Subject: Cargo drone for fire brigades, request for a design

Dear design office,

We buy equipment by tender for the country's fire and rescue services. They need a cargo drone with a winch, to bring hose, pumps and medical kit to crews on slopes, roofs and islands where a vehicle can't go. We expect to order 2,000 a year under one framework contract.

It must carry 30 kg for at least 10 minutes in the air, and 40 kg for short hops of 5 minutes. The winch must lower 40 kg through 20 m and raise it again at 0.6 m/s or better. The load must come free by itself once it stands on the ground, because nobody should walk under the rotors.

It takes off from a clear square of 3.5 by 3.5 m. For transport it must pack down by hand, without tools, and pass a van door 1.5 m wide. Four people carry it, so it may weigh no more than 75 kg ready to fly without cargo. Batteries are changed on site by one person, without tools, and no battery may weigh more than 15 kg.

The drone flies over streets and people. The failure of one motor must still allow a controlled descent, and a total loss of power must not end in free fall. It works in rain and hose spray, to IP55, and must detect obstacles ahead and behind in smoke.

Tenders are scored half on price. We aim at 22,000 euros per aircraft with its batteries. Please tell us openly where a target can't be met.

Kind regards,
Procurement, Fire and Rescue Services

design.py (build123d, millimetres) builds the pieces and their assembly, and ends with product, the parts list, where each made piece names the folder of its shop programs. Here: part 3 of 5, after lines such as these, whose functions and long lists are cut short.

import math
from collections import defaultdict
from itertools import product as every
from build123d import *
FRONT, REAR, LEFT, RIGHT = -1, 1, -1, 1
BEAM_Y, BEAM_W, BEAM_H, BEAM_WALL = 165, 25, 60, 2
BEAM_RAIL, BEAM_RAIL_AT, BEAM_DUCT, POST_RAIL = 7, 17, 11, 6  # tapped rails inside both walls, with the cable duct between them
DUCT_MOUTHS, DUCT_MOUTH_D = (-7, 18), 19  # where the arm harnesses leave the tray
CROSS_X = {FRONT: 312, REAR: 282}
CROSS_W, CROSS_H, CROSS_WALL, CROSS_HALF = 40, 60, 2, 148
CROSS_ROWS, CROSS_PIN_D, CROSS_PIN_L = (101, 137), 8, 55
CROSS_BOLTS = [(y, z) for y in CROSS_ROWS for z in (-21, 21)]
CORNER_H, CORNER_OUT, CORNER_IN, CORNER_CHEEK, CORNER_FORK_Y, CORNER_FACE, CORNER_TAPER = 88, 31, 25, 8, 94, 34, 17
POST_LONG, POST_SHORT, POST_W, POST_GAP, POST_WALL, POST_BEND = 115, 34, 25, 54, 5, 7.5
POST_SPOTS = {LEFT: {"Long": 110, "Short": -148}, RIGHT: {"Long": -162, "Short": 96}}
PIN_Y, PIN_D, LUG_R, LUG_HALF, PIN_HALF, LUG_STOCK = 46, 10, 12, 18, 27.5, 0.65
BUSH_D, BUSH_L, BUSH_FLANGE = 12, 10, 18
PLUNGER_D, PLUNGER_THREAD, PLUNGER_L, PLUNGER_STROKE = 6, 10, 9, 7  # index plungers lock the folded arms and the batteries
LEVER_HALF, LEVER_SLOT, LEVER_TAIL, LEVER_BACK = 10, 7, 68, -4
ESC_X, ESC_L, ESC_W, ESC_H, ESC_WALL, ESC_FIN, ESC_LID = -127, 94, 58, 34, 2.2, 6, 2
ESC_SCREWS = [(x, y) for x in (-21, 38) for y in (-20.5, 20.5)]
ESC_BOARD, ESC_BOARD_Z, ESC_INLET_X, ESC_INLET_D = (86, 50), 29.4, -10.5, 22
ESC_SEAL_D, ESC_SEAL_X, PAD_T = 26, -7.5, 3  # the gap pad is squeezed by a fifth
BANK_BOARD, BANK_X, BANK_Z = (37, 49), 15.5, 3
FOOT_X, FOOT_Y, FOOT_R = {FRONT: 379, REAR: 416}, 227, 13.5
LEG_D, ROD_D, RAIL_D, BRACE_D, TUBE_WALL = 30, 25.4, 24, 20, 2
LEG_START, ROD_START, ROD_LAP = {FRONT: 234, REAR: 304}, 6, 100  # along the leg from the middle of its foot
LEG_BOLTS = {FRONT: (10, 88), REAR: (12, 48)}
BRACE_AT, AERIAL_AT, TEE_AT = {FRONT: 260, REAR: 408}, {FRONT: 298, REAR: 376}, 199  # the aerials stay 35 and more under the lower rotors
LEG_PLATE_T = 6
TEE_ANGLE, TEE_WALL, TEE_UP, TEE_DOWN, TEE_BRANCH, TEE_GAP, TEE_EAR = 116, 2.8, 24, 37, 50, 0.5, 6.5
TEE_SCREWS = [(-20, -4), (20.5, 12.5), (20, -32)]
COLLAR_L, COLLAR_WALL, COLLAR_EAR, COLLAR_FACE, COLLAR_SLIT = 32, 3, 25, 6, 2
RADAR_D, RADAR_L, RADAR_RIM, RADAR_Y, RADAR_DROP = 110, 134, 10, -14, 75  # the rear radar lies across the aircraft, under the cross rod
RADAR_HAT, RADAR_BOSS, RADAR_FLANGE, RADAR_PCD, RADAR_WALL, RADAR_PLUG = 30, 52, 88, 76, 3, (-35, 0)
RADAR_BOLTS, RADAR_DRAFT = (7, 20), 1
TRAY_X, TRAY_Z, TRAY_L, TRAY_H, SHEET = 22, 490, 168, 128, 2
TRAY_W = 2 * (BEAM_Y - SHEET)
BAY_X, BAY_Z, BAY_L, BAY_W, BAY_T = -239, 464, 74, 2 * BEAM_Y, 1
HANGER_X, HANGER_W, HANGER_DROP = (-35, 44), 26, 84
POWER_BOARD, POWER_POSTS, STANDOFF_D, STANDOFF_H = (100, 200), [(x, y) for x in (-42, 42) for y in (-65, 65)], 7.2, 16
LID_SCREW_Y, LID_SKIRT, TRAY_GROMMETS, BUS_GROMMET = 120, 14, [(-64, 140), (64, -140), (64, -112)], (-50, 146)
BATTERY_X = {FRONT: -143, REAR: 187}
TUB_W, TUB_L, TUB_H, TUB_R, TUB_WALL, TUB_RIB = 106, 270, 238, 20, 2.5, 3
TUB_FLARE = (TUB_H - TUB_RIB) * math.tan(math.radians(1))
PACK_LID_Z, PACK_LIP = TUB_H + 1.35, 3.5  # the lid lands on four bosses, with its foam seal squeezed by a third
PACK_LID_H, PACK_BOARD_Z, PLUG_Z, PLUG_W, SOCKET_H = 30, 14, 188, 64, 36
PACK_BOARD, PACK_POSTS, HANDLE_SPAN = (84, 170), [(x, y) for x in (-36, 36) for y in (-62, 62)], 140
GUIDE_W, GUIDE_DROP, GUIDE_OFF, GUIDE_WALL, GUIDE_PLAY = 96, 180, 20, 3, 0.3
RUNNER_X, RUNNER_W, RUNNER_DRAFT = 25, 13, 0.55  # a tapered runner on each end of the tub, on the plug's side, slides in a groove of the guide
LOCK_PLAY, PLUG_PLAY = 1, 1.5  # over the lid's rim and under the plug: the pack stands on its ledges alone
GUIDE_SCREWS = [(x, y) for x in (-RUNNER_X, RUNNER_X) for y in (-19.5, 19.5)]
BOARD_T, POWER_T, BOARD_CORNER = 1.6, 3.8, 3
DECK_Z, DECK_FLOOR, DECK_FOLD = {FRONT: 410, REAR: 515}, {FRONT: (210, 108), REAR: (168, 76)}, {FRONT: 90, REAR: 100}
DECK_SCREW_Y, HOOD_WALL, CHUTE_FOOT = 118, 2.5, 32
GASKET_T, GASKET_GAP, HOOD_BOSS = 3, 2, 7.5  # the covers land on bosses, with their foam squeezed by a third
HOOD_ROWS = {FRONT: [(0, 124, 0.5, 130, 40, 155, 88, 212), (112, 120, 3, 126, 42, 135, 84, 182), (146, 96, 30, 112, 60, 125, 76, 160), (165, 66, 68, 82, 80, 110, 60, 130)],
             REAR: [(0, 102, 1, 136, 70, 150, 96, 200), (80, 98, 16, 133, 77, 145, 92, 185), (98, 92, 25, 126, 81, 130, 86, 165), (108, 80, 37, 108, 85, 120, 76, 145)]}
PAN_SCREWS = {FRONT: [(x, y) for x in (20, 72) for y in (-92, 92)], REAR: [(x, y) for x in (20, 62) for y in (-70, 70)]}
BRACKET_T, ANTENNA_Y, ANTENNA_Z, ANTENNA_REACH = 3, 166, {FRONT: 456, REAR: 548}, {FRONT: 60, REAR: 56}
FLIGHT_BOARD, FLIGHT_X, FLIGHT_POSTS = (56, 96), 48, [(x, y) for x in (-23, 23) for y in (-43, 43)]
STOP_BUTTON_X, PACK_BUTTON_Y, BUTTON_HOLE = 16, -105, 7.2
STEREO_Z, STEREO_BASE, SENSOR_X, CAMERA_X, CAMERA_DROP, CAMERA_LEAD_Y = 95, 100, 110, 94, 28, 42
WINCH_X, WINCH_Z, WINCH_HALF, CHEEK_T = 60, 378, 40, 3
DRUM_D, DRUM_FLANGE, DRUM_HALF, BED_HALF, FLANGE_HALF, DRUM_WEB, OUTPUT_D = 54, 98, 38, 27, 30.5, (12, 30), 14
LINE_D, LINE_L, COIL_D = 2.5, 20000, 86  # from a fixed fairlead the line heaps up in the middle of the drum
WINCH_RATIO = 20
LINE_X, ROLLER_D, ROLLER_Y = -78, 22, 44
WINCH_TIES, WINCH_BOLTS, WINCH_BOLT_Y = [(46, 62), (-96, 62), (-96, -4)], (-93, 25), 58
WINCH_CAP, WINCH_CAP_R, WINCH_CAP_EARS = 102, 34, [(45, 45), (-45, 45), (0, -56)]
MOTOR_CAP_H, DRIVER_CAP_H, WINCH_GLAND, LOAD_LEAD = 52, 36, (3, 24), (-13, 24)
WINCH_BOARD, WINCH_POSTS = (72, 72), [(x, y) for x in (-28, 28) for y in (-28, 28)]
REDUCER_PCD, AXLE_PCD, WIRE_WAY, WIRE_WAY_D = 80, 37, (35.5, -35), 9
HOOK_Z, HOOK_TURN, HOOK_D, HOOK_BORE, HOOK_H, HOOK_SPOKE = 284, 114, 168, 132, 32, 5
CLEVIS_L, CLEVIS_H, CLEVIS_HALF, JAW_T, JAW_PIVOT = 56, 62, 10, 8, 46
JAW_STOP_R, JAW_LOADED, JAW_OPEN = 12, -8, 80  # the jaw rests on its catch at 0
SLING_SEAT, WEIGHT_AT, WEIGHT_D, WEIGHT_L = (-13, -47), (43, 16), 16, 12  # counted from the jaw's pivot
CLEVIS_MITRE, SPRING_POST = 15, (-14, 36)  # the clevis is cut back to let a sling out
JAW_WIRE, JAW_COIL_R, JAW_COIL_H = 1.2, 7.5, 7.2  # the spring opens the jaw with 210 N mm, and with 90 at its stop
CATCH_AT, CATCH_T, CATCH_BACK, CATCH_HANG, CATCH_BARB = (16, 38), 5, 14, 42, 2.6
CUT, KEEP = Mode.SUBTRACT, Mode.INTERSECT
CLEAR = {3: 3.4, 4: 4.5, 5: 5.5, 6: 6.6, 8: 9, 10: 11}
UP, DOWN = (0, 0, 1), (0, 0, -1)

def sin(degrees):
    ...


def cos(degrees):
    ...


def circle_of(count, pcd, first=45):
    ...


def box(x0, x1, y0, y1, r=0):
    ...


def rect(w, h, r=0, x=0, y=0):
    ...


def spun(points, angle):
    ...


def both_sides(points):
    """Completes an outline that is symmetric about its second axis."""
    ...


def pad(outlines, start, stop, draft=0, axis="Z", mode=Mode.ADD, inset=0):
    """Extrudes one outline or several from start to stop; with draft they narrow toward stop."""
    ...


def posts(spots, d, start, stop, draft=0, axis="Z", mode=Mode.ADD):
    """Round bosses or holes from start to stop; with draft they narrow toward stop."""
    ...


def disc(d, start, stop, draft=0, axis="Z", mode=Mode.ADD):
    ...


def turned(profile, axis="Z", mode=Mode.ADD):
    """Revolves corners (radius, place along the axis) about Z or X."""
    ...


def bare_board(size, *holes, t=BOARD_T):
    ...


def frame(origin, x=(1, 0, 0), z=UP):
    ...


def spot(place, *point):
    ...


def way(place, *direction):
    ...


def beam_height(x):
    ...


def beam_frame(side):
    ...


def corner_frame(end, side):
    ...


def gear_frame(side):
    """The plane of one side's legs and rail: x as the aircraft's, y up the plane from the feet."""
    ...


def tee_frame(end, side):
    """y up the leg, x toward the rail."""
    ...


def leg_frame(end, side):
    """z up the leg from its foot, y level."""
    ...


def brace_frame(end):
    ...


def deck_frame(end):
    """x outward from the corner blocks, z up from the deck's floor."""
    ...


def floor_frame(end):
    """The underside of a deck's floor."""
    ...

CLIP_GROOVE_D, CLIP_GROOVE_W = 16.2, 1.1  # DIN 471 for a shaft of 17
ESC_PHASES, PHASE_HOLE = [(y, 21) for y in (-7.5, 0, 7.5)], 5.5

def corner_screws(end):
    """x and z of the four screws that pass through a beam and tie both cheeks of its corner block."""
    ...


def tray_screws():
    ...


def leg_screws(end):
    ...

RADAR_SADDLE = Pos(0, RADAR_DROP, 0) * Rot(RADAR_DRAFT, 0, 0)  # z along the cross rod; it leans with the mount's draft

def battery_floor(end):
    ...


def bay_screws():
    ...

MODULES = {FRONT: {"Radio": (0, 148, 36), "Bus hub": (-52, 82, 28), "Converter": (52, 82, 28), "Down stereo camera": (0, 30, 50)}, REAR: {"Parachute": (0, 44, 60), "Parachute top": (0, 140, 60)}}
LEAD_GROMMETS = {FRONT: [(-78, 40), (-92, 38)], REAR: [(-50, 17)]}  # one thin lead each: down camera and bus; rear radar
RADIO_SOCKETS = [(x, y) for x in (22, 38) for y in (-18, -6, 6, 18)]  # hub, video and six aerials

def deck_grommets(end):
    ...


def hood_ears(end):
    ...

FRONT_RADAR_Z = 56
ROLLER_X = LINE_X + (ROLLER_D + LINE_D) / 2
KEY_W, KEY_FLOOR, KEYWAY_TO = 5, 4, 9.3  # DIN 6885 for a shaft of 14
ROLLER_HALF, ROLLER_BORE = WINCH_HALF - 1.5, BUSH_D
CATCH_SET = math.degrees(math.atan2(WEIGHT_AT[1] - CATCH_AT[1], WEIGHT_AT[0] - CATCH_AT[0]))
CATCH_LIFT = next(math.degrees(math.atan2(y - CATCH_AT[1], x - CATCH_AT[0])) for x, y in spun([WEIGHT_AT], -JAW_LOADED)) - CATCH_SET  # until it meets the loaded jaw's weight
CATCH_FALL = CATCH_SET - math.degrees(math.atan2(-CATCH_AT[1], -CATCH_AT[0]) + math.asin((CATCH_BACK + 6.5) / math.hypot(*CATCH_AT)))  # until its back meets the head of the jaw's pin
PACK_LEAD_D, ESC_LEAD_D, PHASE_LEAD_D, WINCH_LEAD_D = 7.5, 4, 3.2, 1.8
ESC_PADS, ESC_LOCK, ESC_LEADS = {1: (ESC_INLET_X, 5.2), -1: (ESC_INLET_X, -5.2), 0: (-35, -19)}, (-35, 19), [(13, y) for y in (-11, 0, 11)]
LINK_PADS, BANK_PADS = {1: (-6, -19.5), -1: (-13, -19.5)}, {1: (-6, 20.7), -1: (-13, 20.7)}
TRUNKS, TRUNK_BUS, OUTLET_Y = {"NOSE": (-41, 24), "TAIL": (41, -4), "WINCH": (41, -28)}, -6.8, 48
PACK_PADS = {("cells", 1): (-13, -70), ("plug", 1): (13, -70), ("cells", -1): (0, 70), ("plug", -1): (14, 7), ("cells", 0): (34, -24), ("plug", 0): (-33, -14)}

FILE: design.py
WINCH_LEADS, WINCH_LOAD_SOCKET, WINCH_HALL_SOCKET, WINCH_OUTLETS = [(6, y) for y in (-28, -21, -14)], (-29, 0), (-28, 12), {"BRAKE": (30, -5), "CUT": (30, 3)}


def power_pad(end, side, up, pole):
    """Where a controller's wire lands on the power board."""
    return end * (20 - 10 * up), side * OUTLET_Y + ESC_PADS[pole][1] if pole else side * 92


def battery_pad(end, pole):
    return end * 14, -end * (pole * 14 or 34)


def lug_frame(end, pole):
    return frame((*battery_pad(end, pole), TERMINAL_TOP), (end, 0, 0))


def make_controller_board():
    return bare_board(ESC_BOARD, (ESC_SCREWS, 3.2), (ESC_LEADS, PHASE_LEAD_D), ([ESC_PADS[1], ESC_PADS[-1]], ESC_LEAD_D), (LINK_PADS.values(), PHASE_LEAD_D))


def make_capacitor_board():
    return bare_board(BANK_BOARD, (BANK_PADS.values(), PHASE_LEAD_D))


def make_power_board():
    packs, controllers = [battery_pad(*signs) for signs in every((-1, 1), repeat=2)], [power_pad(*signs) for signs in every((-1, 1), repeat=4)]
    return bare_board(POWER_BOARD, (POWER_POSTS, 4.3), (packs, PACK_LEAD_D), (controllers, ESC_LEAD_D), t=POWER_T)


def make_battery_board():
    return bare_board(PACK_BOARD, (PACK_POSTS, 3.2), ([at for (_, pole), at in PACK_PADS.items() if pole], PACK_LEAD_D))


def make_flight_board():
    return bare_board(FLIGHT_BOARD, (FLIGHT_POSTS, 3.2))


def make_winch_board():
    return bare_board(WINCH_BOARD, (WINCH_POSTS, 3.2), (WINCH_LEADS, WINCH_LEAD_D))


# Standard parts and bought units

def hexagon(across):
    return circle_of(6, across / cos(30), 0)


def make_cap_screw(size, length):
    head, key = {3: (5.5, 2.5), 4: (7, 3), 5: (8.5, 4), 6: (10, 5)}[size]
    with BuildPart() as screw:
        turned([(0, -length), (size / 2, -length), (size / 2, 0), (head / 2, 0), (head / 2, size), (0, size)])
        pad(hexagon(key), size, size * 0.4, mode=CUT)
    return screw.part


def make_button_screw(size, length):
    head, high, key = {3: (5.7, 1.65, 2), 4: (7.6, 2.2, 2.5), 6: (10.5, 3.3, 4)}[size]
    with BuildPart() as screw:
        turned([(0, -length), (size / 2, -length), (size / 2, 0), (head / 2, 0), (head / 2, high * 0.3), (size * 0.45, high), (0, high)])
        pad(hexagon(key), high, high * 0.4, mode=CUT)
    return screw.part


def make_tapping_screw(size, length):
    head, high = {2.9: (5.5, 2.4), 3.5: (6.6, 2.9)}[size]
    with BuildPart() as screw:
        turned([(0, -length), (size / 10, -length), (size / 2, 0.8 * size - length), (size / 2, 0), (head / 2, 0), (head / 2, high * 0.6), (head / 3, high), (0, high)])
        pad([rect(size, 0.8), rect(0.8, size)], high, high / 3, mode=CUT)
    return screw.part


def make_shoulder_screw(d, length):
    size, stud, head, high, key = {4: (3, 4.5, 7, 3, 2), 6: (5, 9.5, 10, 4.5, 3), 8: (6, 11, 13, 5.5, 4), 10: (8, 13, 16, 7, 5)}[d]
    with BuildPart() as screw:
        turned([(0, -stud), (size / 2, -stud), (size / 2, 0), (d / 2 - 0.02, 0), (d / 2 - 0.02, length), (head / 2, length), (head / 2, length + high), (0, length + high)])
        pad(hexagon(key), length + high, length + 0.4 * high, mode=CUT)
    return screw.part


def make_set_screw(size, length):
    with BuildPart() as screw:
        turned([(0, -length), (size / 2 - 0.6, -length), (size / 2, 0.6 - length), (size / 2, 0), (0, 0)])
        pad(hexagon(size / 2), 0, -3, mode=CUT)
    return screw.part


def make_lock_nut(size):
    across, flats, high = {3: (5.5, 2.4, 4), 4: (7, 3.2, 5), 5: (8, 4.7, 6.2), 6: (10, 5.2, 7), 8: (13, 6.8, 9.2)}[size]
    with BuildPart() as nut:
        pad(hexagon(across), 0, flats)
        disc(across * 0.94, flats, high, 18)
        disc(size, 0, high, mode=CUT)
    return nut.part


def make_clinch_nut(size):
    shank, body, high = {4: (5.4, 7.9, 2), 6: (8.75, 11, 4)}[size]
    with BuildPart() as nut:
        turned([(size / 2, -0.9), (shank / 2, -0.9), (shank / 2, 0), (body / 2, 0), (body / 2, high), (size / 2, high)])
    return nut.part


def make_ring(bore, outside, length):
    """Bearing rings, washers, dowels, standoffs and buffers."""
    with BuildPart() as ring:
        turned(box(bore / 2, outside / 2, 0, length))
    return ring.part


def make_hex_standoff(size, across, length, stud=0):
    with BuildPart() as standoff:
        pad(hexagon(across), 0, length)
        disc(size, length, length - min(3 * size, length - 2), mode=CUT)
        disc(size, 0, -stud or 3 * size, mode=Mode.ADD if stud else CUT)
    return standoff.part


def make_flanged_bush():
    with BuildPart() as bush:
        turned([(PIN_D / 2 + 0.01, 1 - BUSH_L), (BUSH_D / 2 - 0.25, 1 - BUSH_L), (BUSH_D / 2, 1.6 - BUSH_L), (BUSH_D / 2, 0), (BUSH_FLANGE / 2, 0), (BUSH_FLANGE / 2, 1), (PIN_D / 2 + 0.01, 1)])
    return bush.part


def make_plain_bush(outside, length):
    bore, r = PIN_D / 2 + 0.02, outside / 2
    with BuildPart() as bush:
        turned([(bore, 0), (r - 0.3, 0), (r, 0.6), (r, length - 0.6), (r - 0.3, length), (bore, length)])
    return bush.part


def make_spring_pin(d, length):
    r = d / 2 + 0.02
    with BuildPart() as pin:
        turned([(r - 1.5, 0), (r - 0.5, 0), (r, 2), (r, length - 2), (r - 0.5, length), (r - 1.5, length)])
    return pin.part


def make_plunger_body():
    bore, floor = PLUNGER_D / 2 + 0.02, 3 - PLUNGER_L
    with BuildPart() as body:
        pad(hexagon(12), 0, 4)
        disc(PLUNGER_THREAD, 0, -PLUNGER_L)
        disc(2 * bore, -PLUNGER_L, 4, mode=CUT)
        disc(7.6, floor, floor + 2 + PLUNGER_STROKE, mode=CUT)
    return body.part


def make_plunger_pin():
    """Drawn out of its body. Pulled back and given a quarter turn, it stays parked."""
    r, tip, collar = PLUNGER_D / 2 - 0.02, -PLUNGER_L - PLUNGER_STROKE, 3 - PLUNGER_L
    with BuildPart() as pin:
        turned([(0, tip), (r - 0.6, tip), (r, tip + 1), (r, collar), (3.7, collar), (3.7, collar + 2), (r, collar + 2), (r, 4.2), (5.5, 4.2), (5.5, 11), (8, 13), (8, 17, 2), (0, 17)])
    return pin.part


def make_disc_spring():
    with BuildPart() as spring:
        turned([(5.1, -0.1), (10, 0.2), (10, 0.7), (5.1, 0.4)])
    return spring.part


def make_circlip():
    with BuildPart() as clip:
        with BuildSketch():
            with Locations((0, 0.4)):
                Circle(CLIP_GROOVE_D / 2 + 1.9)
            with Locations((0, -9)):
                Rectangle(10, 3.8)
            Circle(CLIP_GROOVE_D / 2, mode=CUT)
            with Locations((0, -10)):
                Rectangle(3.3, 8, mode=CUT)
            with Locations((-3.4, -9.4), (3.4, -9.4)):
                Circle(0.85, mode=CUT)
        extrude(amount=1)
    return clip.part


def make_grommet(bore, seat, panel, brim=2, squeeze=0):
    r, lip = seat / 2 + squeeze, (seat - bore) / 4 - squeeze
    with BuildPart() as grommet:
        turned([(bore / 2, -2), (seat / 2 - 0.2, -2), (r + lip, -0.6), (r + lip, 0), (r, 0), (r, panel), (r + brim, panel), (r + brim, panel + 2), (bore / 2, panel + 2)])
    return grommet.part


def make_lead_grommet():
    with BuildPart() as grommet:
        pad(rect(24, 10, 4, 0, ESC_PHASES[0][1]), 0, 2, axis="X")
        posts(ESC_PHASES, PHASE_HOLE, 0, -4, axis="X")
        posts(ESC_PHASES, 4, 2, -4, axis="X", mode=CUT)
    return grommet.part


def make_inlet_seal():
    """It is squeezed between the lid and the feed plug, and passes the bus and sensor leads; a spare hole is stopped with sealant."""
    with BuildPart() as seal:
        disc(ESC_SEAL_D + 0.6, 0, ESC_LID + 0.8)
        pad(rect(8.6, 19.2, 4.1), 0, ESC_LID + 0.8, mode=CUT)
        for y, d in ((2, 3), (-2, 2)):
            posts([(ESC_SEAL_X, y)], d, 0, ESC_LID + 0.8, mode=CUT)
    return seal.part


def make_swing_bolt():
    with BuildPart() as bolt:
        disc(14, -4.5, 4.5)
        disc(6, 0, 50, axis="X")
        disc(6.1, -4.5, 4.5, mode=CUT)
    return bolt.part


def make_barrel_nut():
    with BuildPart() as nut:
        disc(10, -LEVER_HALF, LEVER_HALF)
        disc(6, -5, 5, axis="X", mode=CUT)
        pad(rect(12, 1.4), LEVER_HALF, LEVER_HALF - 1.5, mode=CUT)
    return nut.part


def make_lock_sensor():
    with BuildPart() as sensor:
        disc(5, 0, 20)
        disc(4, 20, 22)
    return sensor.part


def make_thermal_pad(length, width):
    with BuildPart() as mat:
        pad(rect(length, width, 2), 0, PAD_T)
    return mat.part

def make_corner_strip():
    with BuildPart() as strip:
        pad(rect(10, 10), 0, TRAY_H - 2 * SHEET)
    return strip.part


PLUG_L = 30  # of a mated pair
TERMINAL_TOP, TERMINAL_FLOOR, CABLE_LUG_T, CABLE_LUG_L = 16, 5.5, 3, 24


def make_power_terminal():
    with BuildPart() as terminal:
        disc(PACK_LEAD_D - 0.1, 0, POWER_T)
        pad(rect(16, 16, 1), POWER_T, TERMINAL_TOP)
        disc(6, TERMINAL_TOP, TERMINAL_FLOOR, mode=CUT)
    return terminal.part


def make_cable_lug():
    with BuildPart() as cable_lug:
        pad(box(-7.5, 13, -7.5, 7.5, 5), 0, CABLE_LUG_T)
        posts([(0, 5)], 10.6, 10, CABLE_LUG_L, axis="X")
        disc(6.4, 0, CABLE_LUG_T, mode=CUT)
    return cable_lug.part


def make_feed_plug():
    with BuildPart() as plug:
        pad(rect(10, 20.6, 4.8), 4, 17)
        pad(rect(9, 19.6, 4.3), 17, PLUG_L)
        posts([(0, ESC_PADS[pole][1]) for pole in (-1, 1)], ESC_LEAD_D - 0.1, 4, 0)
    return plug.part


def make_phase_plug():
    with BuildPart() as plug:
        pad(rect(23, 8, 3.8, 0, ESC_PHASES[0][1]), 0, PLUG_L, axis="X")
        pad(box(6, PLUG_L - 6, -7, 7, 1), 0, ESC_PHASES[0][1])
    return plug.part


def make_foot():
    bore = ROD_D / 2 - TUBE_WALL
    ribs = [corner for z in (10, 15, 20) for corner in ((bore, z), (bore + 0.4, z), (bore, z + 3))]
    with BuildPart() as foot:
        turned([(0, -FOOT_R), (FOOT_R, -FOOT_R, FOOT_R - 0.01), (FOOT_R, ROD_START), (bore, ROD_START), *ribs, (bore - 1, 26), (0, 26)])
    return foot.part


def make_stub_aerial():
    with BuildPart() as aerial:
        turned([(0, -12), (2.5, -12), (2.5, 0), (6, 0), (6, 14), (8, 18), (7.5, 72, 3), (0, 72)])
    return aerial.part


def make_antenna(d, height, crown):
    with BuildPart() as antenna:
        turned([(0, 12), (3, 12), (3, 0), (d / 2 - 4, 0), (d / 2, 5), (d / 2, 14), (d / 2 - 1, 15), (d / 2 - 2, height, crown), (0, height)])
    return antenna.part


def make_rear_radar():
    r = RADAR_D / 2
    with BuildPart() as radar:
        turned([(0, 0), (r - 10, 0), (r - 9, -3), (r - 3, -3), (r - 2, 0), (r + 2, 0, 1.5), (r + 2, -RADAR_RIM), (r, -RADAR_RIM - 1), (r - 1, -RADAR_L, 6), (0, -RADAR_L)])
        posts(circle_of(4, RADAR_PCD), 4, 0, -10, mode=CUT)
        posts([RADAR_PLUG], 10, 0, 8)
    return radar.part


def module(width, height, depth, span, sockets=()):
    """A cased unit with two tapped holes in its back and keyed sockets in its face."""
    with BuildPart() as case:
        pad(rect(width, height, 5), 0, depth)
        chamfer(case.edges().group_by(Axis.Z)[-1], 1.5)
        posts([(-span, 0), (span, 0)], 4, 0, 9, mode=CUT)
        if sockets:
            pad([rect(11, 8, 0, x, y) for x, y in sockets], depth, depth + 5)
    return case.part


def make_radio():
    with BuildPart() as radio:
        add(module(96, 58, 26, MODULES[FRONT]["Radio"][2], RADIO_SOCKETS))
        posts([(-12, 0)], 44, 26, 19, mode=CUT)  # fan
        posts([(-12, 0)], 16, 19, 25)
        pad([[(x - 12, y) for x, y in spun([(6, -2), (20, 2), (19, 7), (6, 2)], k * 360 / 7)] for k in range(7)], 19, 24)
    return radio.part


def make_bus_hub():
    return module(76, 46, 18, MODULES[FRONT]["Bus hub"][2], [(x, y) for x in (-24, -8, 8, 24) for y in (-10, 10)])


def make_converter():
    with BuildPart() as converter:
        add(module(76, 46, 18, MODULES[FRONT]["Converter"][2], [(-24, -12), (0, -12), (24, -12)]))
        pad([rect(2, 20, 0, x, 9) for x in range(-30, 31, 6)], 18, 24)
    return converter.part


def make_down_stereo_camera():
    with BuildPart() as camera:
        pad(box(-68, 68, 0, 92)[:2] + [(68, 92, 40), (-68, 92, 40)], 22, -22, axis="Y")
        posts([(sign * MODULES[FRONT]["Down stereo camera"][2], 0) for sign in (-1, 1)], 4, 0, 9, mode=CUT)
        posts([(-46, 48), (0, 64), (46, 48)], 22, -22, -26, 20, "Y")
    return camera.part


LENS_SHOULDER = SHEET + HOOD_ROWS[FRONT][-1][0] - HOOD_WALL - SENSOR_X


def make_front_stereo_camera():
    with BuildPart() as camera:
        add(module(128, 28, 48, 26))
        posts(both_sides([(STEREO_BASE / 2, 0)]), 23, 48, LENS_SHOULDER)
        posts(both_sides([(STEREO_BASE / 2, 0)]), 16, LENS_SHOULDER, 58)
    return camera.part


def make_front_radar():
    return module(150, 44, 26, 26)


def make_parachute():
    (_, low, span), (_, high, _) = MODULES[REAR].values()
    with BuildPart() as canister:
        pad(both_sides([(80, CHUTE_FOOT, 8), (104, 70, 10), (104, 150, 10), (74, 172)]), 0, 70)
        pad([(168, 0), (202, 0), (189, 70, 4), (168, 70)], -74, 74, axis="X")  # its lid stands flush in the tail cover
        posts([(sign * span, y) for sign in (-1, 1) for y in (low, high)], 4, 0, 9, mode=CUT)
    return canister.part


def make_gimbal_stator():
    with BuildPart() as stator:
        disc(26, 26, 34, axis="Y")
        disc(5.1, 26, 32, axis="Y", mode=CUT)
        posts([(-8, 0), (8, 0)], 3, 34, 28, axis="Y", mode=CUT)
    return stator.part


def make_gimbal_rotor():
    with BuildPart() as rotor:
        disc(28, 18, 25.8, axis="Y")
        disc(5, 25.8, 31.8, axis="Y")
    return rotor.part


def make_pilot_camera():
    with BuildPart() as camera:
        pad(rect(34, 34, 11), -22, 18, axis="Y")
        posts([(-2, 0)], 20, 15, 21.5, 10, "X")
        posts([(-2, 0)], 13, 21.5, 20, 30, "X", CUT)
    return camera.part


def make_push_switch():
    with BuildPart() as switch:
        turned([(0, -10), (4.75, -10), (4.75, 0), (3.5, 0), (3.5, 7), (2, 7), (2, 12), (0, 12)])
        pad([rect(2, 0.6, x=x) for x in (-2, 2)], -10, -15)
    return switch.part


CELLS, CELL_T, CELL_L, CELL_H = 14, 6.7, 236, 200
PACKING_FOOT, PACKING_H, PACKING = 15, 180, {"Face pad": (8, 200), "End pad": (20, 36)}  # foam, thick and wide, squeezed between cells and tub


def make_cell_packing(thick, wide):
    with BuildPart() as foam:
        pad(box(0, thick, -wide / 2, wide / 2), 0, PACKING_H)
    return foam.part


def make_cell_stack():
    with BuildPart() as stack:
        pad(rect(CELLS * CELL_T, CELL_L, 4), 0, CELL_H)
        pad([rect(1, 40, 0, (k - (CELLS - 1) / 2) * CELL_T, y) for k in range(CELLS) for y in (-75, 75)], CELL_H, CELL_H + 10)  # tabs
    return stack.part


FUSE_L, FUSE_H = 72, 16


def make_pack_fuse():
    with BuildPart() as fuse:
        pad(rect(22, FUSE_L, 4), 0, FUSE_H - 3)
        pad(rect(22, 30, 2), FUSE_H - 3, FUSE_H)
    return fuse.part


PLUG_BLADES, PLUG_BLADE_X = (-14, 14), 68


def make_battery_plug():
    wall = TUB_W / 2 + TUB_FLARE
    with BuildPart() as plug:
        pad(box(wall + 0.95, 75, -PLUG_W / 2, PLUG_W / 2, 2), 0, TUB_H - PLUG_Z)
        pad(box(wall - 4, wall + 1, 4 - PLUG_W / 2, PLUG_W / 2 - 4), 14, PACK_LID_Z - PACK_LIP - PLUG_Z - 0.2)
        pad(both_sides([(PLUG_W / 2 - 4.05, 14), (PLUG_W / 2 - 3.1, TUB_H - PLUG_Z)]), wall - 2.5, wall + 1, axis="X")
        pad(box(wall - 8, wall - 3.3, -PLUG_W / 2, PLUG_W / 2), 10, PACK_LID_Z - PACK_LIP - PLUG_Z - 0.2)
        blades = [rect(3, 18, 0, PLUG_BLADE_X, y) for y in PLUG_BLADES]
        pad(blades, 0, -17)
        pad(blades, -17, -19, 25)
    return plug.part


def make_battery_socket():
    blades = PLUG_BLADE_X + BATTERY_X[FRONT] - TRAY_X + TRAY_L / 2
    with BuildPart() as socket:
        pad(box(-22, 0, -38, 38, 2), -SOCKET_H, 0)
        pad([rect(5, 20, 0, blades, y) for y in PLUG_BLADES], 0, -21, mode=CUT)  # its sprung contacts float 1 each way in these slots
        pad([rect(9, 24, 0, blades, y) for y in PLUG_BLADES], 0, -3.6, 30, mode=CUT)
        posts([(-12, -12), (12, -12)], 10, 0, 8, axis="X")
        posts([(-30, -12), (30, -12)], 4, 0, -9, axis="X", mode=CUT)
    return socket.part


def make_battery_handle():
    half = HANDLE_SPAN / 2
    with BuildPart() as handle:
        pad(both_sides([(half - 14, 24, 10), (half - 9, 0), (half + 9, 0), (half + 3, 36, 18)]), -11, 11, axis="X")
        posts([(0, -half), (0, half)], 5, 0, 12, mode=CUT)
    return handle.part


REDUCER_FACE = -WINCH_HALF - CHEEK_T
MOTOR_FACE, BRAKE_FACE, BRAKE_END, MOTOR_PCD = REDUCER_FACE - 5, REDUCER_FACE - 27, REDUCER_FACE - 46, 65


def make_reducer_case():
    with BuildPart() as case:
        turned([(7.1, MOTOR_FACE), (44, MOTOR_FACE), (44, REDUCER_FACE), (24, REDUCER_FACE), (24, -DRUM_HALF), (22.5, -DRUM_HALF), (22.5, -30), (22, -29), (22, 10), (OUTPUT_D / 2 + 0.05, 10), (OUTPUT_D / 2 + 0.05, 4), (18.2, 4), (18.2, -40), (7.1, -40)])
        posts(circle_of(4, REDUCER_PCD, 0), CLEAR[4], MOTOR_FACE, REDUCER_FACE, mode=CUT)
        posts(circle_of(3, MOTOR_PCD), 3, MOTOR_FACE, REDUCER_FACE, mode=CUT)
    return case.part


def make_reducer_output():
    with BuildPart() as output:
        turned([(7.1, -39.8), (18, -39.8), (18, 3.8), (OUTPUT_D / 2 - 0.01, 3.8), (OUTPUT_D / 2 - 0.01, 46.5), (OUTPUT_D / 2 - 0.5, 47), (0, 47), (0, -19.8), (7.1, -19.8)])
        pad(box(KEY_FLOOR, OUTPUT_D, 0.01 - KEY_W / 2, KEY_W / 2 - 0.01), *DRUM_WEB, mode=CUT)  # P9
    return output.part


def make_reducer_sun():
    with BuildPart() as sun:
        turned([(4, MOTOR_FACE + 1), (7, MOTOR_FACE + 1), (7, -20), (0, -20), (0, -33), (4, -33)])
    return sun.part


def make_drum_key():
    with BuildPart() as key:
        pad(box(KEY_FLOOR, KEY_FLOOR + KEY_W, -KEY_W / 2, KEY_W / 2), *DRUM_WEB)
    return key.part


def make_winch_stator():
    with BuildPart() as stator:
        turned([(4.05, BRAKE_FACE), (35.5, BRAKE_FACE), (35.5, BRAKE_FACE + 3), (30.5, BRAKE_FACE + 3), (30.5, MOTOR_FACE - 3), (35.5, MOTOR_FACE - 3), (35.5, MOTOR_FACE),
                (4.05, MOTOR_FACE), (4.05, MOTOR_FACE - 2), (17, MOTOR_FACE - 2), (17, BRAKE_FACE + 2), (4.05, BRAKE_FACE + 2)])
        posts(circle_of(3, MOTOR_PCD), CLEAR[3], BRAKE_FACE, MOTOR_FACE, mode=CUT)
    return stator.part


def make_winch_rotor():
    with BuildPart() as rotor:
        disc(8, BRAKE_END + 3, -34)
        disc(33, BRAKE_FACE + 2.2, MOTOR_FACE - 2.2)
    return rotor.part


def make_brake_body():
    with BuildPart() as body:
        turned([(5, BRAKE_END), (35.5, BRAKE_END), (35.5, BRAKE_FACE), (29, BRAKE_FACE), (29, BRAKE_FACE - 5), (5, BRAKE_FACE - 5)])
        posts(circle_of(3, MOTOR_PCD), CLEAR[3], BRAKE_END, BRAKE_FACE, mode=CUT)
    return body.part


def make_brake_disc():
    with BuildPart() as plate:
        turned(box(4, 28, BRAKE_FACE - 4.8, BRAKE_FACE - 0.2))
    return plate.part


def make_winch_line():
    with BuildPart() as coil:
        half = [(DRUM_D / 2, BED_HALF), (DRUM_D / 2 + 6, BED_HALF), (COIL_D / 2, 5, 10)]
        turned(half + [(r, -z, *corner) for r, z, *corner in reversed(half)])
    return coil.part


def make_load_pin():
    with BuildPart() as pin:
        turned([(0, REDUCER_FACE - 11), (4, REDUCER_FACE - 11), (4, REDUCER_FACE + 0.5), (4.98, REDUCER_FACE + 0.5), (4.98, -REDUCER_FACE), (9, -REDUCER_FACE), (9, 12 - REDUCER_FACE), (0, 12 - REDUCER_FACE)])
    return pin.part


def make_line_cutter():
    with BuildPart() as cutter:
        turned([(6, 0), (11, 0), (11, 22), (2.5, 22), (2.5, 13), (6, 13)])
    return cutter.part


def jaw_spring_legs():
    """Where each leg leaves the coil and where it ends: one presses on a post in the clevis, the other on the weight."""
    low, high = CLEVIS_HALF + JAW_WIRE / 2 + 0.1, CLEVIS_HALF + JAW_COIL_H - JAW_WIRE / 2 + 0.1
    legs = []
    for (x, y), d, z, sense in ((SPRING_POST, 5, high, -1), (WEIGHT_AT, WEIGHT_D, low, 1)):
        reach = math.hypot(x, y)
        heading = math.degrees(math.atan2(y, x) + sense * math.asin((d / 2 + JAW_WIRE / 2 - 0.2 + JAW_COIL_R) / reach))
        run = x * cos(heading) + y * sin(heading) + 4
        legs.append([Vector(*point, z) for point in spun([(0, -sense * JAW_COIL_R), (run, -sense * JAW_COIL_R)], heading)])
    return legs


def make_jaw_spring():
    with BuildPart() as spring:
        turned(rect(JAW_WIRE + 0.1, JAW_COIL_H + 0.1, 0, JAW_COIL_R, CLEVIS_HALF + JAW_COIL_H / 2 + 0.1))  # five close coils
        for start, tip in jaw_spring_legs():
            with BuildSketch(Plane(start, z_dir=tip - start)):
                Circle(JAW_WIRE / 2)
            extrude(amount=(tip - start).length)
    return spring.part


def make_winch_gland():
    with BuildPart() as gland:
        turned([(3, -8), (6, -8), (6, 0), (8, 0), (8, 14, 3), (3, 14)])
        pad(hexagon(17), 0, 4)
        disc(6, 0, 4, mode=CUT)
    return gland.part


def make_panel_nut(size, across, high):
    with BuildPart() as nut:
        pad(hexagon(across), 0, high)
        disc(size, 0, high, mode=CUT)
    return nut.part


# Where each copy stands, what holds it, and in which order it goes on

PLACES, BODIES, JOINS, JOINTS, STOPS, DRIVES, COUPLES, CABLES = defaultdict(list), {"frame": []}, [], [], [], [], [], []
LIMBS, SPRINGS = [], []
STOWED = {LEFT: {}, RIGHT: {}}  # rotors and blades of one side, ready for the arms to fold
ENDS, SIDES = {FRONT: "front", REAR: "rear"}, {LEFT: "left", RIGHT: "right"}
WORLD = Location()


def fit(piece, place, body="frame"):
    PLACES[piece].append(place)
    BODIES.setdefault(body, []).append(f"{piece}-{len(PLACES[piece])}")
    return BODIES[body][-1]


class Steps(list):
    """A run of assembly steps. Places and ways count in its frame."""

    def __init__(self, place=WORLD, body="frame"):
        self.place, self.body = place, body

    def bring(self, copies, toward, travel, **more):
        self.append({"put": copies, **({} if "path" in more else {"from": way(self.place, *toward), "travel": travel}), **more})

    def put(self, piece, place=WORLD, toward=UP, travel=60, body=None, join=None, **more):
        copy = fit(piece, self.place * place, body or self.body)
        self.bring([copy], toward, travel, **more)
        if join:
            JOINS.append([copy, *join])
        return copy

    def unit(self, parts, place=WORLD, toward=UP, travel=60):
        copies = [fit(piece, self.place * place, body) for piece, body in parts]
        self.bring(copies, toward, travel)
        return copies

    def fasten(self, piece, seats, toward=UP, body=None, join=None, sunk=0):
        """Screws, nuts and the like: z of each points the way that it comes from."""
        copies = [fit(piece, self.place * Plane(Vector(seat), z_dir=Vector(toward)).location, body or self.body) for seat in seats]
        size = piece.rpartition("x")[2]
        self.bring(copies, toward, (float(size) if size[0].isdigit() else 14) + sunk + 2)
        JOINS.extend([copy, *join] for copy in copies if join)
        return copies

    def mount(self, name, group, toward=UP, travel=100, **more):
        self.append({"group": name, "steps": group})
        self.bring([f"@{name}"], toward, travel, **more)


def at_height(spots, z):
    return [(x, y, z) for x, y in spots]


def hinge(name, on, place, sense=1, **more):
    JOINTS.append({"name": name, "type": "hinge", "on": on, "moves": name, "at": place.position, "axis": way(place, 0, 0, sense), **more})
    return JOINTS[-1]


def plunger(steps, name, place, parked, **more):
    """An index plunger whose knob stands along z of its place."""
    body, pin = fit("Plunger body", steps.place * place, steps.body), fit("Plunger pin", steps.place * place * Pos(0, 0, PLUNGER_STROKE * parked), name)
    steps.bring([body, pin], way(place, *UP), PLUNGER_L + PLUNGER_STROKE + 2)
    JOINTS.append({"name": name, "type": "slide", "on": steps.body, "moves": name, "at": (steps.place * place).position, "axis": way(steps.place * place, *(DOWN if parked else UP)),
                   "range": [0, PLUNGER_STROKE], "holds_by": [body, pin], **more})
    STOPS.extend({"joint": name, "at": end, "between": [pin, body]} for end in (0, PLUNGER_STROKE))


def cable(d, colour, *points):
    """Each point: body, frame, place, heading."""
    CABLES.append({"d": d, "finish": f"{colour} rubber", "through": [[body, spot(place, *point), way(place, *heading).normalized()] for body, place, point, heading in points]})


def build_side(side):
    steps = Steps()
    beam = steps.put(f"Side beam {SIDES[side]}", beam_frame(side))
    for end in ENDS:
        for x, z in corner_screws(end)[::end]:
            steps.put("Beam spacer", Pos(x, side * (BEAM_Y + BEAM_RAIL), z) * Rot(-90 * side, 0, 0), way(beam_frame(side), end, 0, 0), 45, join=(beam, "glue"))
        steps.put(f"Corner block {ENDS[end]} {SIDES[side]}", corner_frame(end, side), (end, 0, 0), 130)
        steps.fasten("Screw M6x40", [(x, side * (BEAM_Y - CORNER_CHEEK), z) for x, z in corner_screws(end)], (0, -side, 0))
    for kind, along in POST_SPOTS[side].items():
        post = beam_frame(side) * frame((along, side * BEAM_W, 0), (0, side, 0), (side, 0, 0))
        steps.put(f"{kind} side post", post, (0, side, 0))
        steps.fasten("Screw M5x12", [spot(post, POST_WALL, y, 0) for y in (-BEAM_RAIL_AT, BEAM_RAIL_AT)], (0, side, 0))
    return steps


def build_frame(order):
    order.mount("left side", build_side(LEFT))
    for end in ENDS:
        steps = Steps(Pos(end * CROSS_X[end], 0, beam_height(end * CROSS_X[end])))
        member = steps.put("Cross member")
        for side, (y, z) in every(SIDES, CROSS_BOLTS):
            steps.put("Cross spacer", Pos(CROSS_WALL - CROSS_W / 2, side * y, z) * Rot(0, 90, 0), (0, side, 0), join=(member, "glue"))
        order.mount(f"{ENDS[end]} cross member", steps, (0, 1, 0), 70)
    order.mount("right side", build_side(RIGHT), (0, 1, 0), 70)
    for end in ENDS:
        middle = beam_height(end * CROSS_X[end])
        for side in SIDES:
            order.fasten("Frame pin 8x55", [(end * (CROSS_X[end] + 0.5 - CORNER_IN), side * y, middle) for y in CROSS_ROWS], (end, 0, 0), join=(f"Corner block {ENDS[end]} {SIDES[side]}-1", "press"))
        order.fasten("Screw M6x55", [(end * (CROSS_X[end] - CORNER_IN), y, middle + z) for y, z in both_sides(CROSS_BOLTS)], (-end, 0, 0))


RADAR = frame(spot(brace_frame(REAR), 0, RADAR_Y, 0), z=(0, -1, 0)) * RADAR_SADDLE.inverse()


def collar_frame(end, side):
    return leg_frame(end, side) * Pos(0, 0, AERIAL_AT[end]) * Rot(0, 0, -90) * Rot(0, 90 + 90 * end * side, 0)


def build_gear(order):
    for end, name in ENDS.items():
        welded = Steps()
        rod = welded.put(f"Cross rod {name}", brace_frame(end))
        for side in SIDES:  # TIG welds
            leg = welded.put(f"Leg {name}", leg_frame(end, side), (0, side, 0), join=(rod, "weld"))
            welded.put(f"Leg plate {name}", corner_frame(end, side) * frame((0, 0, -LEG_PLATE_T * (end == side)), (end, 0, 0), (0, 0, end * side)), join=(leg, "weld"))
        order.mount(f"{name} landing frame", welded, DOWN)
        for seat in [spot(corner_frame(end, side), end * x, side * y, -LEG_PLATE_T) for side in SIDES for x, y in leg_screws(end)]:
            order.fasten("Screw M6x16", [seat], DOWN)
        for k, side in enumerate(SIDES, 1):
            steps = Steps(collar_frame(end, side))
            for sign in (-1, 1):
                steps.put("Aerial collar", Rot(0, 0, 90 - 90 * sign), (0, sign, 0), join=(f"Leg {name}-{k}", "clamp"))
            steps.fasten("Screw M5x12", [(-COLLAR_EAR, -COLLAR_FACE, 0)], (0, -1, 0), sunk=35)
            steps.put("Stub aerial", Pos(COLLAR_EAR, COLLAR_FACE, 0) * Rot(-90, 0, 0), (0, 1, 0), 22)
            order += steps
    for side in SIDES:
        order.put("Gear rail", gear_frame(side), (0, side, 0))
        rail = order.pop()
        caps = Steps()
        for end, name in ENDS.items():
            steps = Steps(leg_frame(end, side))
            rod = steps.put(f"Extension rod {name}", toward=DOWN, travel=ROD_LAP + 10)
            steps.fasten("Screw M5x40", [(-LEG_D / 2, 0, LEG_START[end] + z) for z in LEG_BOLTS[end]], (-1, 0, 0))
            steps.fasten("Lock nut M5", [(LEG_D / 2, 0, LEG_START[end] + z) for z in LEG_BOLTS[end]], (1, 0, 0))
            steps.put("Foot", toward=DOWN, travel=30, join=(rod, "press"))
            steps.place = caps.place = tee_frame(end, side)
            halves = steps.put("Tee saddle", Rot(0, 180, 0), DOWN, 30), caps.put("Tee cap", travel=30)
            JOINS.extend([half, tube, "clamp"] for half in halves for tube in (rod, *rail["put"]))
            caps.fasten("Screw M4x12", at_height(TEE_SCREWS, TEE_EAR), sunk=30)
            order += steps
        order.insert(-1, {**rail, "from": way(tee_frame(FRONT, side), *UP)})
        order += caps
    steps, up = Steps(RADAR), way(RADAR_SADDLE, 0, 1, 0)
    steps.put("Radar mount", toward=-up)
    steps.fasten("Screw M5x30", [spot(RADAR_SADDLE, 0, BRACE_D / 2, along) for along in RADAR_BOLTS], up)
    for along in RADAR_BOLTS[::-1]:
        steps.put("Lock nut M5", RADAR_SADDLE * Pos(0, -BRACE_D / 2 - RADAR_WALL, along) * Rot(90, 0, 0), path=[way(RADAR * RADAR_SADDLE, 0, -16, 0), way(RADAR, 0, 0, -40)])
    steps.put("Rear radar", path=[way(RADAR, 0, 0, -10), way(RADAR, 0, -120, 0)])
    steps.fasten("Screw M4x10", at_height(circle_of(4, RADAR_PCD), RADAR_WALL), sunk=RADAR_HAT)
    order += steps


TRAY = Pos(TRAY_X, 0, TRAY_Z)
POWER = TRAY * Pos(0, 0, STANDOFF_H)
WINCH = Pos(WINCH_X, 0, WINCH_Z) * Rot(90, 0, 0)
HOOK = Pos(WINCH_X + LINE_X, 0, HOOK_Z) * Rot(0, 0, HOOK_TURN)
CLEVIS = HOOK * Pos(0, 0, -HOOK_SPOKE) * Rot(0, 0, 90)
JAW = CLEVIS * Pos(0, 0, -JAW_PIVOT) * Rot(90, 0, 0)


def socket_frame(end):
    return frame((TRAY_X + end * TRAY_L / 2, 0, battery_floor(end) + PLUG_Z - PLUG_PLAY), (-end, 0, 0))


def guide_frame(end, side):
    return frame((BATTERY_X[end], side * BEAM_Y, beam_height(BATTERY_X[end])), (-side, 0, 0), (0, side, 0))


def battery_frame(end):
    return frame((BATTERY_X[end], 0, battery_floor(end)), (-end, 0, 0))


def build_winch():
    face, steps = -REDUCER_FACE, Steps(WINCH)
    hinge("winch drum", "frame", WINCH)
    hinge("winch rotor", "frame", WINCH)
    hinge("line roller", "frame", WINCH * Pos(ROLLER_X, ROLLER_Y, 0))
    cheeks = {}
    for hand, piece in ((-1, "Winch motor cheek"), (1, "Winch axle cheek")):
        cheeks[hand] = Steps(WINCH * Rot(0, 90 - 90 * hand, 0) * Pos(0, 0, WINCH_HALF))
        cheek = cheeks[hand].put(piece)
        cheeks[hand].fasten("Cheek grommet", [(hand * WIRE_WAY[0], WIRE_WAY[1], 0)])
        cheeks[hand].fasten("Clinch nut M6", [(hand * x, TRAY_Z - WINCH_Z - CHEEK_T, WINCH_BOLT_Y - WINCH_HALF) for x in WINCH_BOLTS], (0, -1, 0), join=(cheek, "press"))
        if hand < 0:
            cheeks[hand].fasten("Clinch nut M4", at_height(circle_of(4, REDUCER_PCD, 0), 0), DOWN, join=(cheek, "press"))
    steps += cheeks[-1]
    case, output, sun = steps.unit([("Reducer case", "frame"), ("Reducer output", "winch drum"), ("Reducer sun", "winch rotor")], toward=DOWN, travel=100)
    steps.fasten("Screw M4x12", at_height(circle_of(4, REDUCER_PCD, 0), MOTOR_FACE), DOWN)
    stator, rotor = steps.unit([("Winch stator", "frame"), ("Winch rotor", "winch rotor")], toward=DOWN)
    _, brake = steps.unit([("Brake body", "frame"), ("Brake disc", "winch rotor")], toward=DOWN)
    steps.fasten("Screw M3x45", at_height(circle_of(3, MOTOR_PCD), BRAKE_END), DOWN)
    steps.put("Drum key", toward=(1, 0, 0), travel=10, body="winch drum", join=(output, "press"))
    steps.put("Encoder magnet", Pos(0, 0, 47), body="winch drum", join=(output, "glue"))  # magnetised across its diameter
    spool = Steps(WINCH, "winch drum")
    drum = spool.put("Winch drum")
    big = spool.unit([("Large drum bearing inner", "frame"), ("Large drum bearing outer", "winch drum")], Pos(0, 0, -DRUM_HALF), DOWN)
    small = spool.unit([("Small drum bearing inner", "frame"), ("Small drum bearing outer", "winch drum")], Pos(0, 0, DRUM_HALF - 7))
    spool.put("Winch line", join=(drum, "linked"), in_place="wound")
    steps.mount("drum", spool)
    steps.fasten("Winch tie", at_height(WINCH_TIES, -WINCH_HALF))
    steps.fasten("Screw M5x12", at_height(WINCH_TIES, -face), DOWN)
    case_steps = Steps(WINCH)
    case_steps.put("Winch shroud")
    case_steps.put("Fairlead", Pos(LINE_X, -12, 0) * Rot(-90, 0, 0), (0, -1, 0), 20)
    case_steps.put("Line cutter", Pos(LINE_X, -9, 0) * Rot(-90, 0, 0), (0, 1, 0), 20)
    steps.mount("shroud", case_steps)
    sheave = Steps(WINCH * Pos(ROLLER_X, ROLLER_Y, 0), "line roller")
    roller = sheave.put("Line roller")
    for sign in (-1, 1):
        sheave.fasten("Flanged bush", [(0, 0, sign * ROLLER_HALF)], (0, 0, sign), join=(roller, "press"))
    steps.mount("roller", sheave, travel=90)
    steps.mount("axle cheek", cheeks[1])
    steps.fasten("Screw M5x12", at_height(WINCH_TIES, face))
    steps.put("Load pin", Pos(ROLLER_X, ROLLER_Y, 0), travel=105)
    steps.fasten("Lock nut M8", [(ROLLER_X, ROLLER_Y, -face)], DOWN)
    axle = steps.put("Winch axle", Pos(0, 0, face))
    steps.fasten("Screw M3x6", at_height(circle_of(3, AXLE_PCD, 90), face + 3))
    steps.fasten("Board standoff", at_height(WINCH_POSTS, face))
    steps.put("Winch board", Pos(0, 0, face + 10))
    steps.fasten("Screw M3x6", at_height(WINCH_POSTS, face + 10 + BOARD_T))
    cap = Steps(WINCH * Pos(0, 0, face))
    lid = cap.put("Winch driver cap")
    cap.fasten("Winch gland", [(*WINCH_GLAND, DRIVER_CAP_H)])
    cap.fasten("Gland nut", [(*WINCH_GLAND, DRIVER_CAP_H - 2.2)], DOWN)
    cap.fasten("Cap grommet", [(*LOAD_LEAD, DRIVER_CAP_H - 2.2)], join=(lid, "press"))
    steps.mount("driver cap", cap)  # both caps are bedded in liquid gasket
    steps.put("Winch motor cap", Pos(0, 0, -face) * Rot(0, 180, 0), DOWN)
    for sign in (-1, 1):
        steps.fasten("Screw M3x6", at_height(WINCH_CAP_EARS, sign * (face + 3)), (0, 0, sign))
    JOINS.extend([[rotor, sun, "press"], [brake, rotor, "press"]])  # the reducer's clamping hub and the brake's hub grip the motor shaft
    JOINS.extend([[big[0], case, "press"], [big[1], drum, "press"], [small[0], axle, "press"], [small[1], drum, "press"]])
    pay = math.radians((COIL_D - LINE_D) / 2)
    DRIVES.append({"joint": "winch drum", "by": [stator, rotor], "rated": 18, "peak": 30, "speed": 210 * 6, "brake": True})  # 210 rpm raises the hook at 0.62 m/s even on a bare drum
    COUPLES.append({"follows": "winch rotor", "drive": "winch drum", "ratio": WINCH_RATIO, "between": [sun, output], "unit": True})
    COUPLES.append({"follows": "hook", "drive": "winch drum", "ratio": pay, "drum": drum})
    return steps


def build_hook(order):
    JOINTS.append({"name": "hook", "type": "cord", "on": "frame", "moves": "hook", "at": spot(WINCH, LINE_X, -18, 0), "axis": DOWN, "range": [0, LINE_L]})
    steps = Steps(CLEVIS, "hook")
    clevis = steps.put("Hook clevis")
    steps.place = JAW
    jaw = steps.put("Hook jaw", Pos(0, 0, -JAW_T / 2), (0, -1, 0), body="hook jaw")
    pin = steps.put("Jaw pin", Pos(0, 0, CLEVIS_HALF) * Rot(180, 0, 0), DOWN, 35)
    steps.fasten("Lock nut M6", [(0, 0, CLEVIS_HALF)])
    stop = steps.put("Spring pin", Pos(0, JAW_STOP_R, -CLEVIS_HALF), travel=25, join=(clevis, "press"))
    weight, _ = (steps.fasten("Jaw weight", [(*WEIGHT_AT, sign * JAW_T / 2)], (0, 0, sign), "hook jaw")[0] for sign in (-1, 1))
    steps.fasten("Screw M6x40", [(*WEIGHT_AT, JAW_T / 2 + WEIGHT_L)], body="hook jaw")
    steps.fasten("Lock nut M6", [(*WEIGHT_AT, -JAW_T / 2 - WEIGHT_L)], DOWN, "hook jaw")
    steps.put("Spring pin", Pos(*SPRING_POST, 0), travel=15, join=(clevis, "press"))
    (_, fixed), (_, moving) = jaw_spring_legs()
    SPRINGS.append({"copy": steps.put("Jaw spring", travel=20), "from": ["hook", spot(JAW, *fixed)], "to": ["hook jaw", spot(JAW, *moving)]})
    steps.fasten("Washer M4", [(*CATCH_AT, -CLEVIS_HALF)], DOWN)
    catch = steps.put("Hook catch", Pos(*CATCH_AT, -CLEVIS_HALF - 0.9 - CATCH_T) * Rot(0, 0, CATCH_SET), DOWN, 20, body="hook catch")
    steps.fasten("Catch pin", [(*CATCH_AT, -CLEVIS_HALF)], DOWN)
    steps.place = HOOK
    steps.put("Hook ring")
    steps.put("Hook stem")
    order.mount("hook", steps, DOWN)
    hinge("hook catch", "hook", JAW * Pos(*CATCH_AT), -1, range=[-CATCH_LIFT, CATCH_FALL], after={"hook jaw": JAW_LOADED}, holds_by=[catch, weight])
    hinge("hook jaw", "hook", JAW, -1, range=[JAW_LOADED, JAW_OPEN], after={"hook catch": CATCH_HANG}, holds_by=[catch, weight])
    STOPS.extend({"joint": "hook jaw", "at": angle, "between": [jaw, stop]} for angle in (JAW_LOADED, JAW_OPEN))
    STOPS.extend({"joint": "hook catch", "at": angle, "between": [catch, other]} for angle, other in ((-CATCH_LIFT, weight), (CATCH_FALL, pin)))

def build_centre(order):
    steps = Steps(TRAY)
    tray = steps.put("Power tray")
    for x, y in POWER_POSTS:
        steps.put("Clinch standoff", Pos(x, y, 0), DOWN, 20, join=(tray, "press"))
    steps.fasten("Grommet", at_height(TRAY_GROMMETS, 0))
    steps.fasten("Small grommet", [(*BUS_GROMMET, 0)])
    for end, side in every(ENDS, SIDES):  # the notch under each strip is a drain
        steps.put("Corner strip", Pos(end * (TRAY_L / 2 - SHEET - 5), side * (TRAY_W / 2 - SHEET - 5), 2 * SHEET), travel=TRAY_H, join=(tray, "glue"))
    for end in ENDS:
        steps.place = socket_frame(end)
        steps.put("Battery socket", toward=(-1, 0, 0))
        steps.fasten("Screw M4x8", [(SHEET, y, -12) for y in (-30, 30)], (1, 0, 0))
    order.mount("tray", steps, UP, 150)
    for side in SIDES:
        for x in HANGER_X:
            order.put("Box hanger", frame((x, side * TRAY_W / 2, beam_height(x)), (-side, 0, 0), (0, side, 0)), DOWN, 120)
        order.fasten("Screw M6x12", [(x, side * (TRAY_W / 2 - SHEET), z) for x, z in tray_screws()], (0, -side, 0))
        order.fasten("Duct grommet", [spot(beam_frame(side), x, side * BEAM_WALL, 0) for x in DUCT_MOUTHS], (0, -side, 0))
        for end in ENDS:
            guide = Steps(guide_frame(end, side))
            guide.put("Battery guide", toward=DOWN, travel=30)
            key = (-side * end * RUNNER_X, GUIDE_SCREWS[1][1])  # this screw's head shuts the spare groove, so that a reversed pack stops at its mouth
            guide.fasten("Screw M5x12", at_height([seat for seat in GUIDE_SCREWS if seat != key], -4), DOWN, sunk=GUIDE_OFF + 6)
            guide.fasten("Key spacer", [(*key, -4)], DOWN, sunk=10)
            guide.fasten("Screw M5x30", [(*key, -GUIDE_OFF)], DOWN)
            order += guide
    order.put("Bay floor", Pos(BAY_X, 0, BAY_Z), DOWN, 150)
    for side in SIDES:
        order.fasten("Screw M5x8", [(x, side * (BAY_W / 2 - BAY_T), z) for x, z in bay_screws()], (0, -side, 0))
    order.mount("winch", build_winch(), DOWN)
    steps = Steps(TRAY)
    steps.fasten("Screw M6x12", [(WINCH_X + x - TRAY_X, side * WINCH_BOLT_Y, SHEET) for x in WINCH_BOLTS for side in SIDES])
    power = Steps(POWER)
    board = power.put("Power board")
    for end, side, up in every((-1, 1), repeat=3):  # the wires are threaded with bare contacts, which then snap into the keyed housings
        power.put("Feed plug", Pos(power_pad(end, side, up, 0)[0], side * OUTLET_Y), travel=10, join=(board, "solder"))
    for signs in every((-1, 1), repeat=2):
        power.put("Power terminal", Pos(*battery_pad(*signs)), travel=10, join=(board, "solder"))
    steps.mount("power board", power, travel=130)
    steps.fasten("Screw M4x8", at_height(POWER_POSTS, STANDOFF_H + POWER_T))
    for place in (Pos(0, 0, STANDOFF_H) * lug_frame(*signs) for signs in every((-1, 1), repeat=2)):
        steps.put("Cable lug", place, travel=110)
        steps.fasten("Screw M6x12", [spot(place, 0, 0, CABLE_LUG_T)])
    steps.put("Tray lid", Pos(0, 0, TRAY_H))
    for end in ENDS:
        steps.fasten("Tapping screw 3.5x9.5", [(end * (TRAY_L / 2 + 2.45), y, TRAY_H - 8) for y in (-LID_SCREW_Y, LID_SCREW_Y)], (end, 0, 0))
    order += steps


def upright_frame(end):
    return deck_frame(end) * frame((0, 0, 0), (0, 1, 0), (1, 0, 0))


def antenna_frame(end, side):
    return frame((end * (CROSS_X[end] + CORNER_OUT), side * ANTENNA_Y, ANTENNA_Z[end]), (end, 0, 0))


FLIGHT = floor_frame(FRONT) * Pos(FLIGHT_X, 0, SHEET + 12)
GIMBAL = floor_frame(FRONT) * Pos(CAMERA_X, 0, -CAMERA_DROP)
STOP_BUTTON = Pos(STOP_BUTTON_X, 0, BRACKET_T) * Rot(180, 0, 0)
SENSORS = upright_frame(FRONT) * Pos(0, 0, SENSOR_X)


def build_avionics(steps):
    for piece, (x, y, span) in MODULES[FRONT].items():
        behind = piece == "Down stereo camera"
        steps.put(piece, Pos(x, y, 0) * Rot(0, 180, 0) if behind else Pos(x, y, SHEET), DOWN if behind else UP)
        steps.fasten("Screw M4x8", [(x + sign * span, y, SHEET * behind) for sign in (-1, 1)], UP if behind else DOWN)
    steps.place = FLIGHT
    steps.fasten("Board damper", at_height(FLIGHT_POSTS, -12))
    steps.fasten("Screw M3x6", at_height(FLIGHT_POSTS, -12 - SHEET), DOWN)
    steps.put("Flight board", travel=20)
    steps.fasten("Screw M3x6", at_height(FLIGHT_POSTS, BOARD_T))
    sensors = Steps()
    sensors.put("Sensor bracket", floor_frame(FRONT) * Pos(SENSOR_X, 0, SHEET))
    sensors.place = SENSORS
    for piece, y in (("Front radar", FRONT_RADAR_Z), ("Front stereo camera", STEREO_Z)):
        sensors.put(piece, Pos(0, y, 0))
        sensors.fasten("Screw M4x8", [(x, y, -SHEET) for x in (-26, 26)], DOWN)
    sensors.fasten("Lens seal", both_sides([(STEREO_BASE / 2, STEREO_Z, LENS_SHOULDER)]), join=("Front stereo camera-1", "glue"))
    steps.mount("front sensors", sensors, (1, 0, 0))
    steps.place = GIMBAL
    steps.fasten("Small grommet", [(0, sign * CAMERA_LEAD_Y, CAMERA_DROP) for sign in (-1, 1)])
    steps.put("Camera bracket", Pos(0, 0, CAMERA_DROP) * Rot(0, 180, 0), DOWN)
    steps.fasten("Button screw M4x12", [(0, y, CAMERA_DROP - SHEET) for y in (-16, 16)], DOWN)
    steps.fasten("Lock nut M4", [(0, y, CAMERA_DROP + 2 * SHEET) for y in (-16, 16)])
    stator, rotor, _ = steps.unit([("Gimbal stator", "frame"), ("Gimbal rotor", "camera tilt"), ("Pilot camera", "camera tilt")], toward=DOWN)
    steps.fasten("Screw M3x6", [(x, 36, 0) for x in (-8, 8)], (0, 1, 0))
    hinge("camera tilt", "frame", GIMBAL * Rot(-90, 0, 0), range=[0, 90])
    DRIVES.append({"joint": "camera tilt", "by": [stator, rotor], "rated": 0.03, "peak": 0.06, "speed": 100})


def build_end(order, end):
    name, upright = {FRONT: "Nose", REAR: "Tail"}[end], upright_frame(end)
    steps = Steps(upright)
    deck = steps.put(f"{name} deck")
    steps.fasten("Clinch nut M4", at_height(hood_ears(end), 0), DOWN, join=(deck, "press"))
    steps.fasten("Grommet", at_height(deck_grommets(end), 0))
    steps.fasten("Small grommet", at_height(LEAD_GROMMETS[end], 0))
    if end == FRONT:
        build_avionics(steps)
    steps.place = floor_frame(end)
    steps.put(f"{name} pan", toward=DOWN)
    steps.fasten("Tapping screw 3.5x13", at_height(PAN_SCREWS[end], SHEET))
    steps.place = upright
    if end == REAR:
        steps.put("Parachute", Pos(0, 0, SHEET), travel=90)
        steps.fasten("Screw M4x8", [(sign * span, y, 0) for _, y, span in MODULES[REAR].values() for sign in (-1, 1)], DOWN)
    order.mount(name.lower(), steps, (end, 0, 0), 120)
    steps, middle = Steps(upright), beam_height(end * CROSS_X[end]) - DECK_Z[end]
    steps.fasten("Screw M5x12", [(sign * DECK_SCREW_Y, middle + dz, SHEET) for sign in (-1, 1) for dz in (-8, 8)])
    steps.put(f"{name} gasket", Pos(0, 0, SHEET), join=(deck, "glue"))
    steps.put(f"{name} gasket", Pos(0, 0, SHEET + GASKET_T) * Rot(0, 180, 0), join=(deck, "glue"))
    steps.put(f"{name} cover", Pos(0, 0, SHEET + GASKET_GAP), (0, -cos(DECK_FOLD[end]), sin(DECK_FOLD[end])), 180)
    steps.fasten("Screw M4x10", at_height(hood_ears(end), SHEET + GASKET_GAP + 3))
    for side in SIDES:
        steps.place = antenna_frame(end, side)
        steps.put(f"Antenna bracket {ENDS[end]}", toward=(1, 0, 0))
        steps.fasten("Screw M4x10", [(BRACKET_T, y, 28) for y in (-16, 16)], (1, 0, 0))
        if (end, side) == (FRONT, LEFT):
            steps.put("Stop button", STOP_BUTTON)
            steps.fasten("Button nut", [spot(STOP_BUTTON, 0, 0, BRACKET_T)], DOWN)
        steps.put("Satellite antenna" if end == FRONT else "Link antenna", Pos(ANTENNA_REACH[end], 0, BRACKET_T), (1, 0, 0))
        steps.fasten("Screw M6x12", [(ANTENNA_REACH[end], 0, 0)], DOWN)
    order += steps
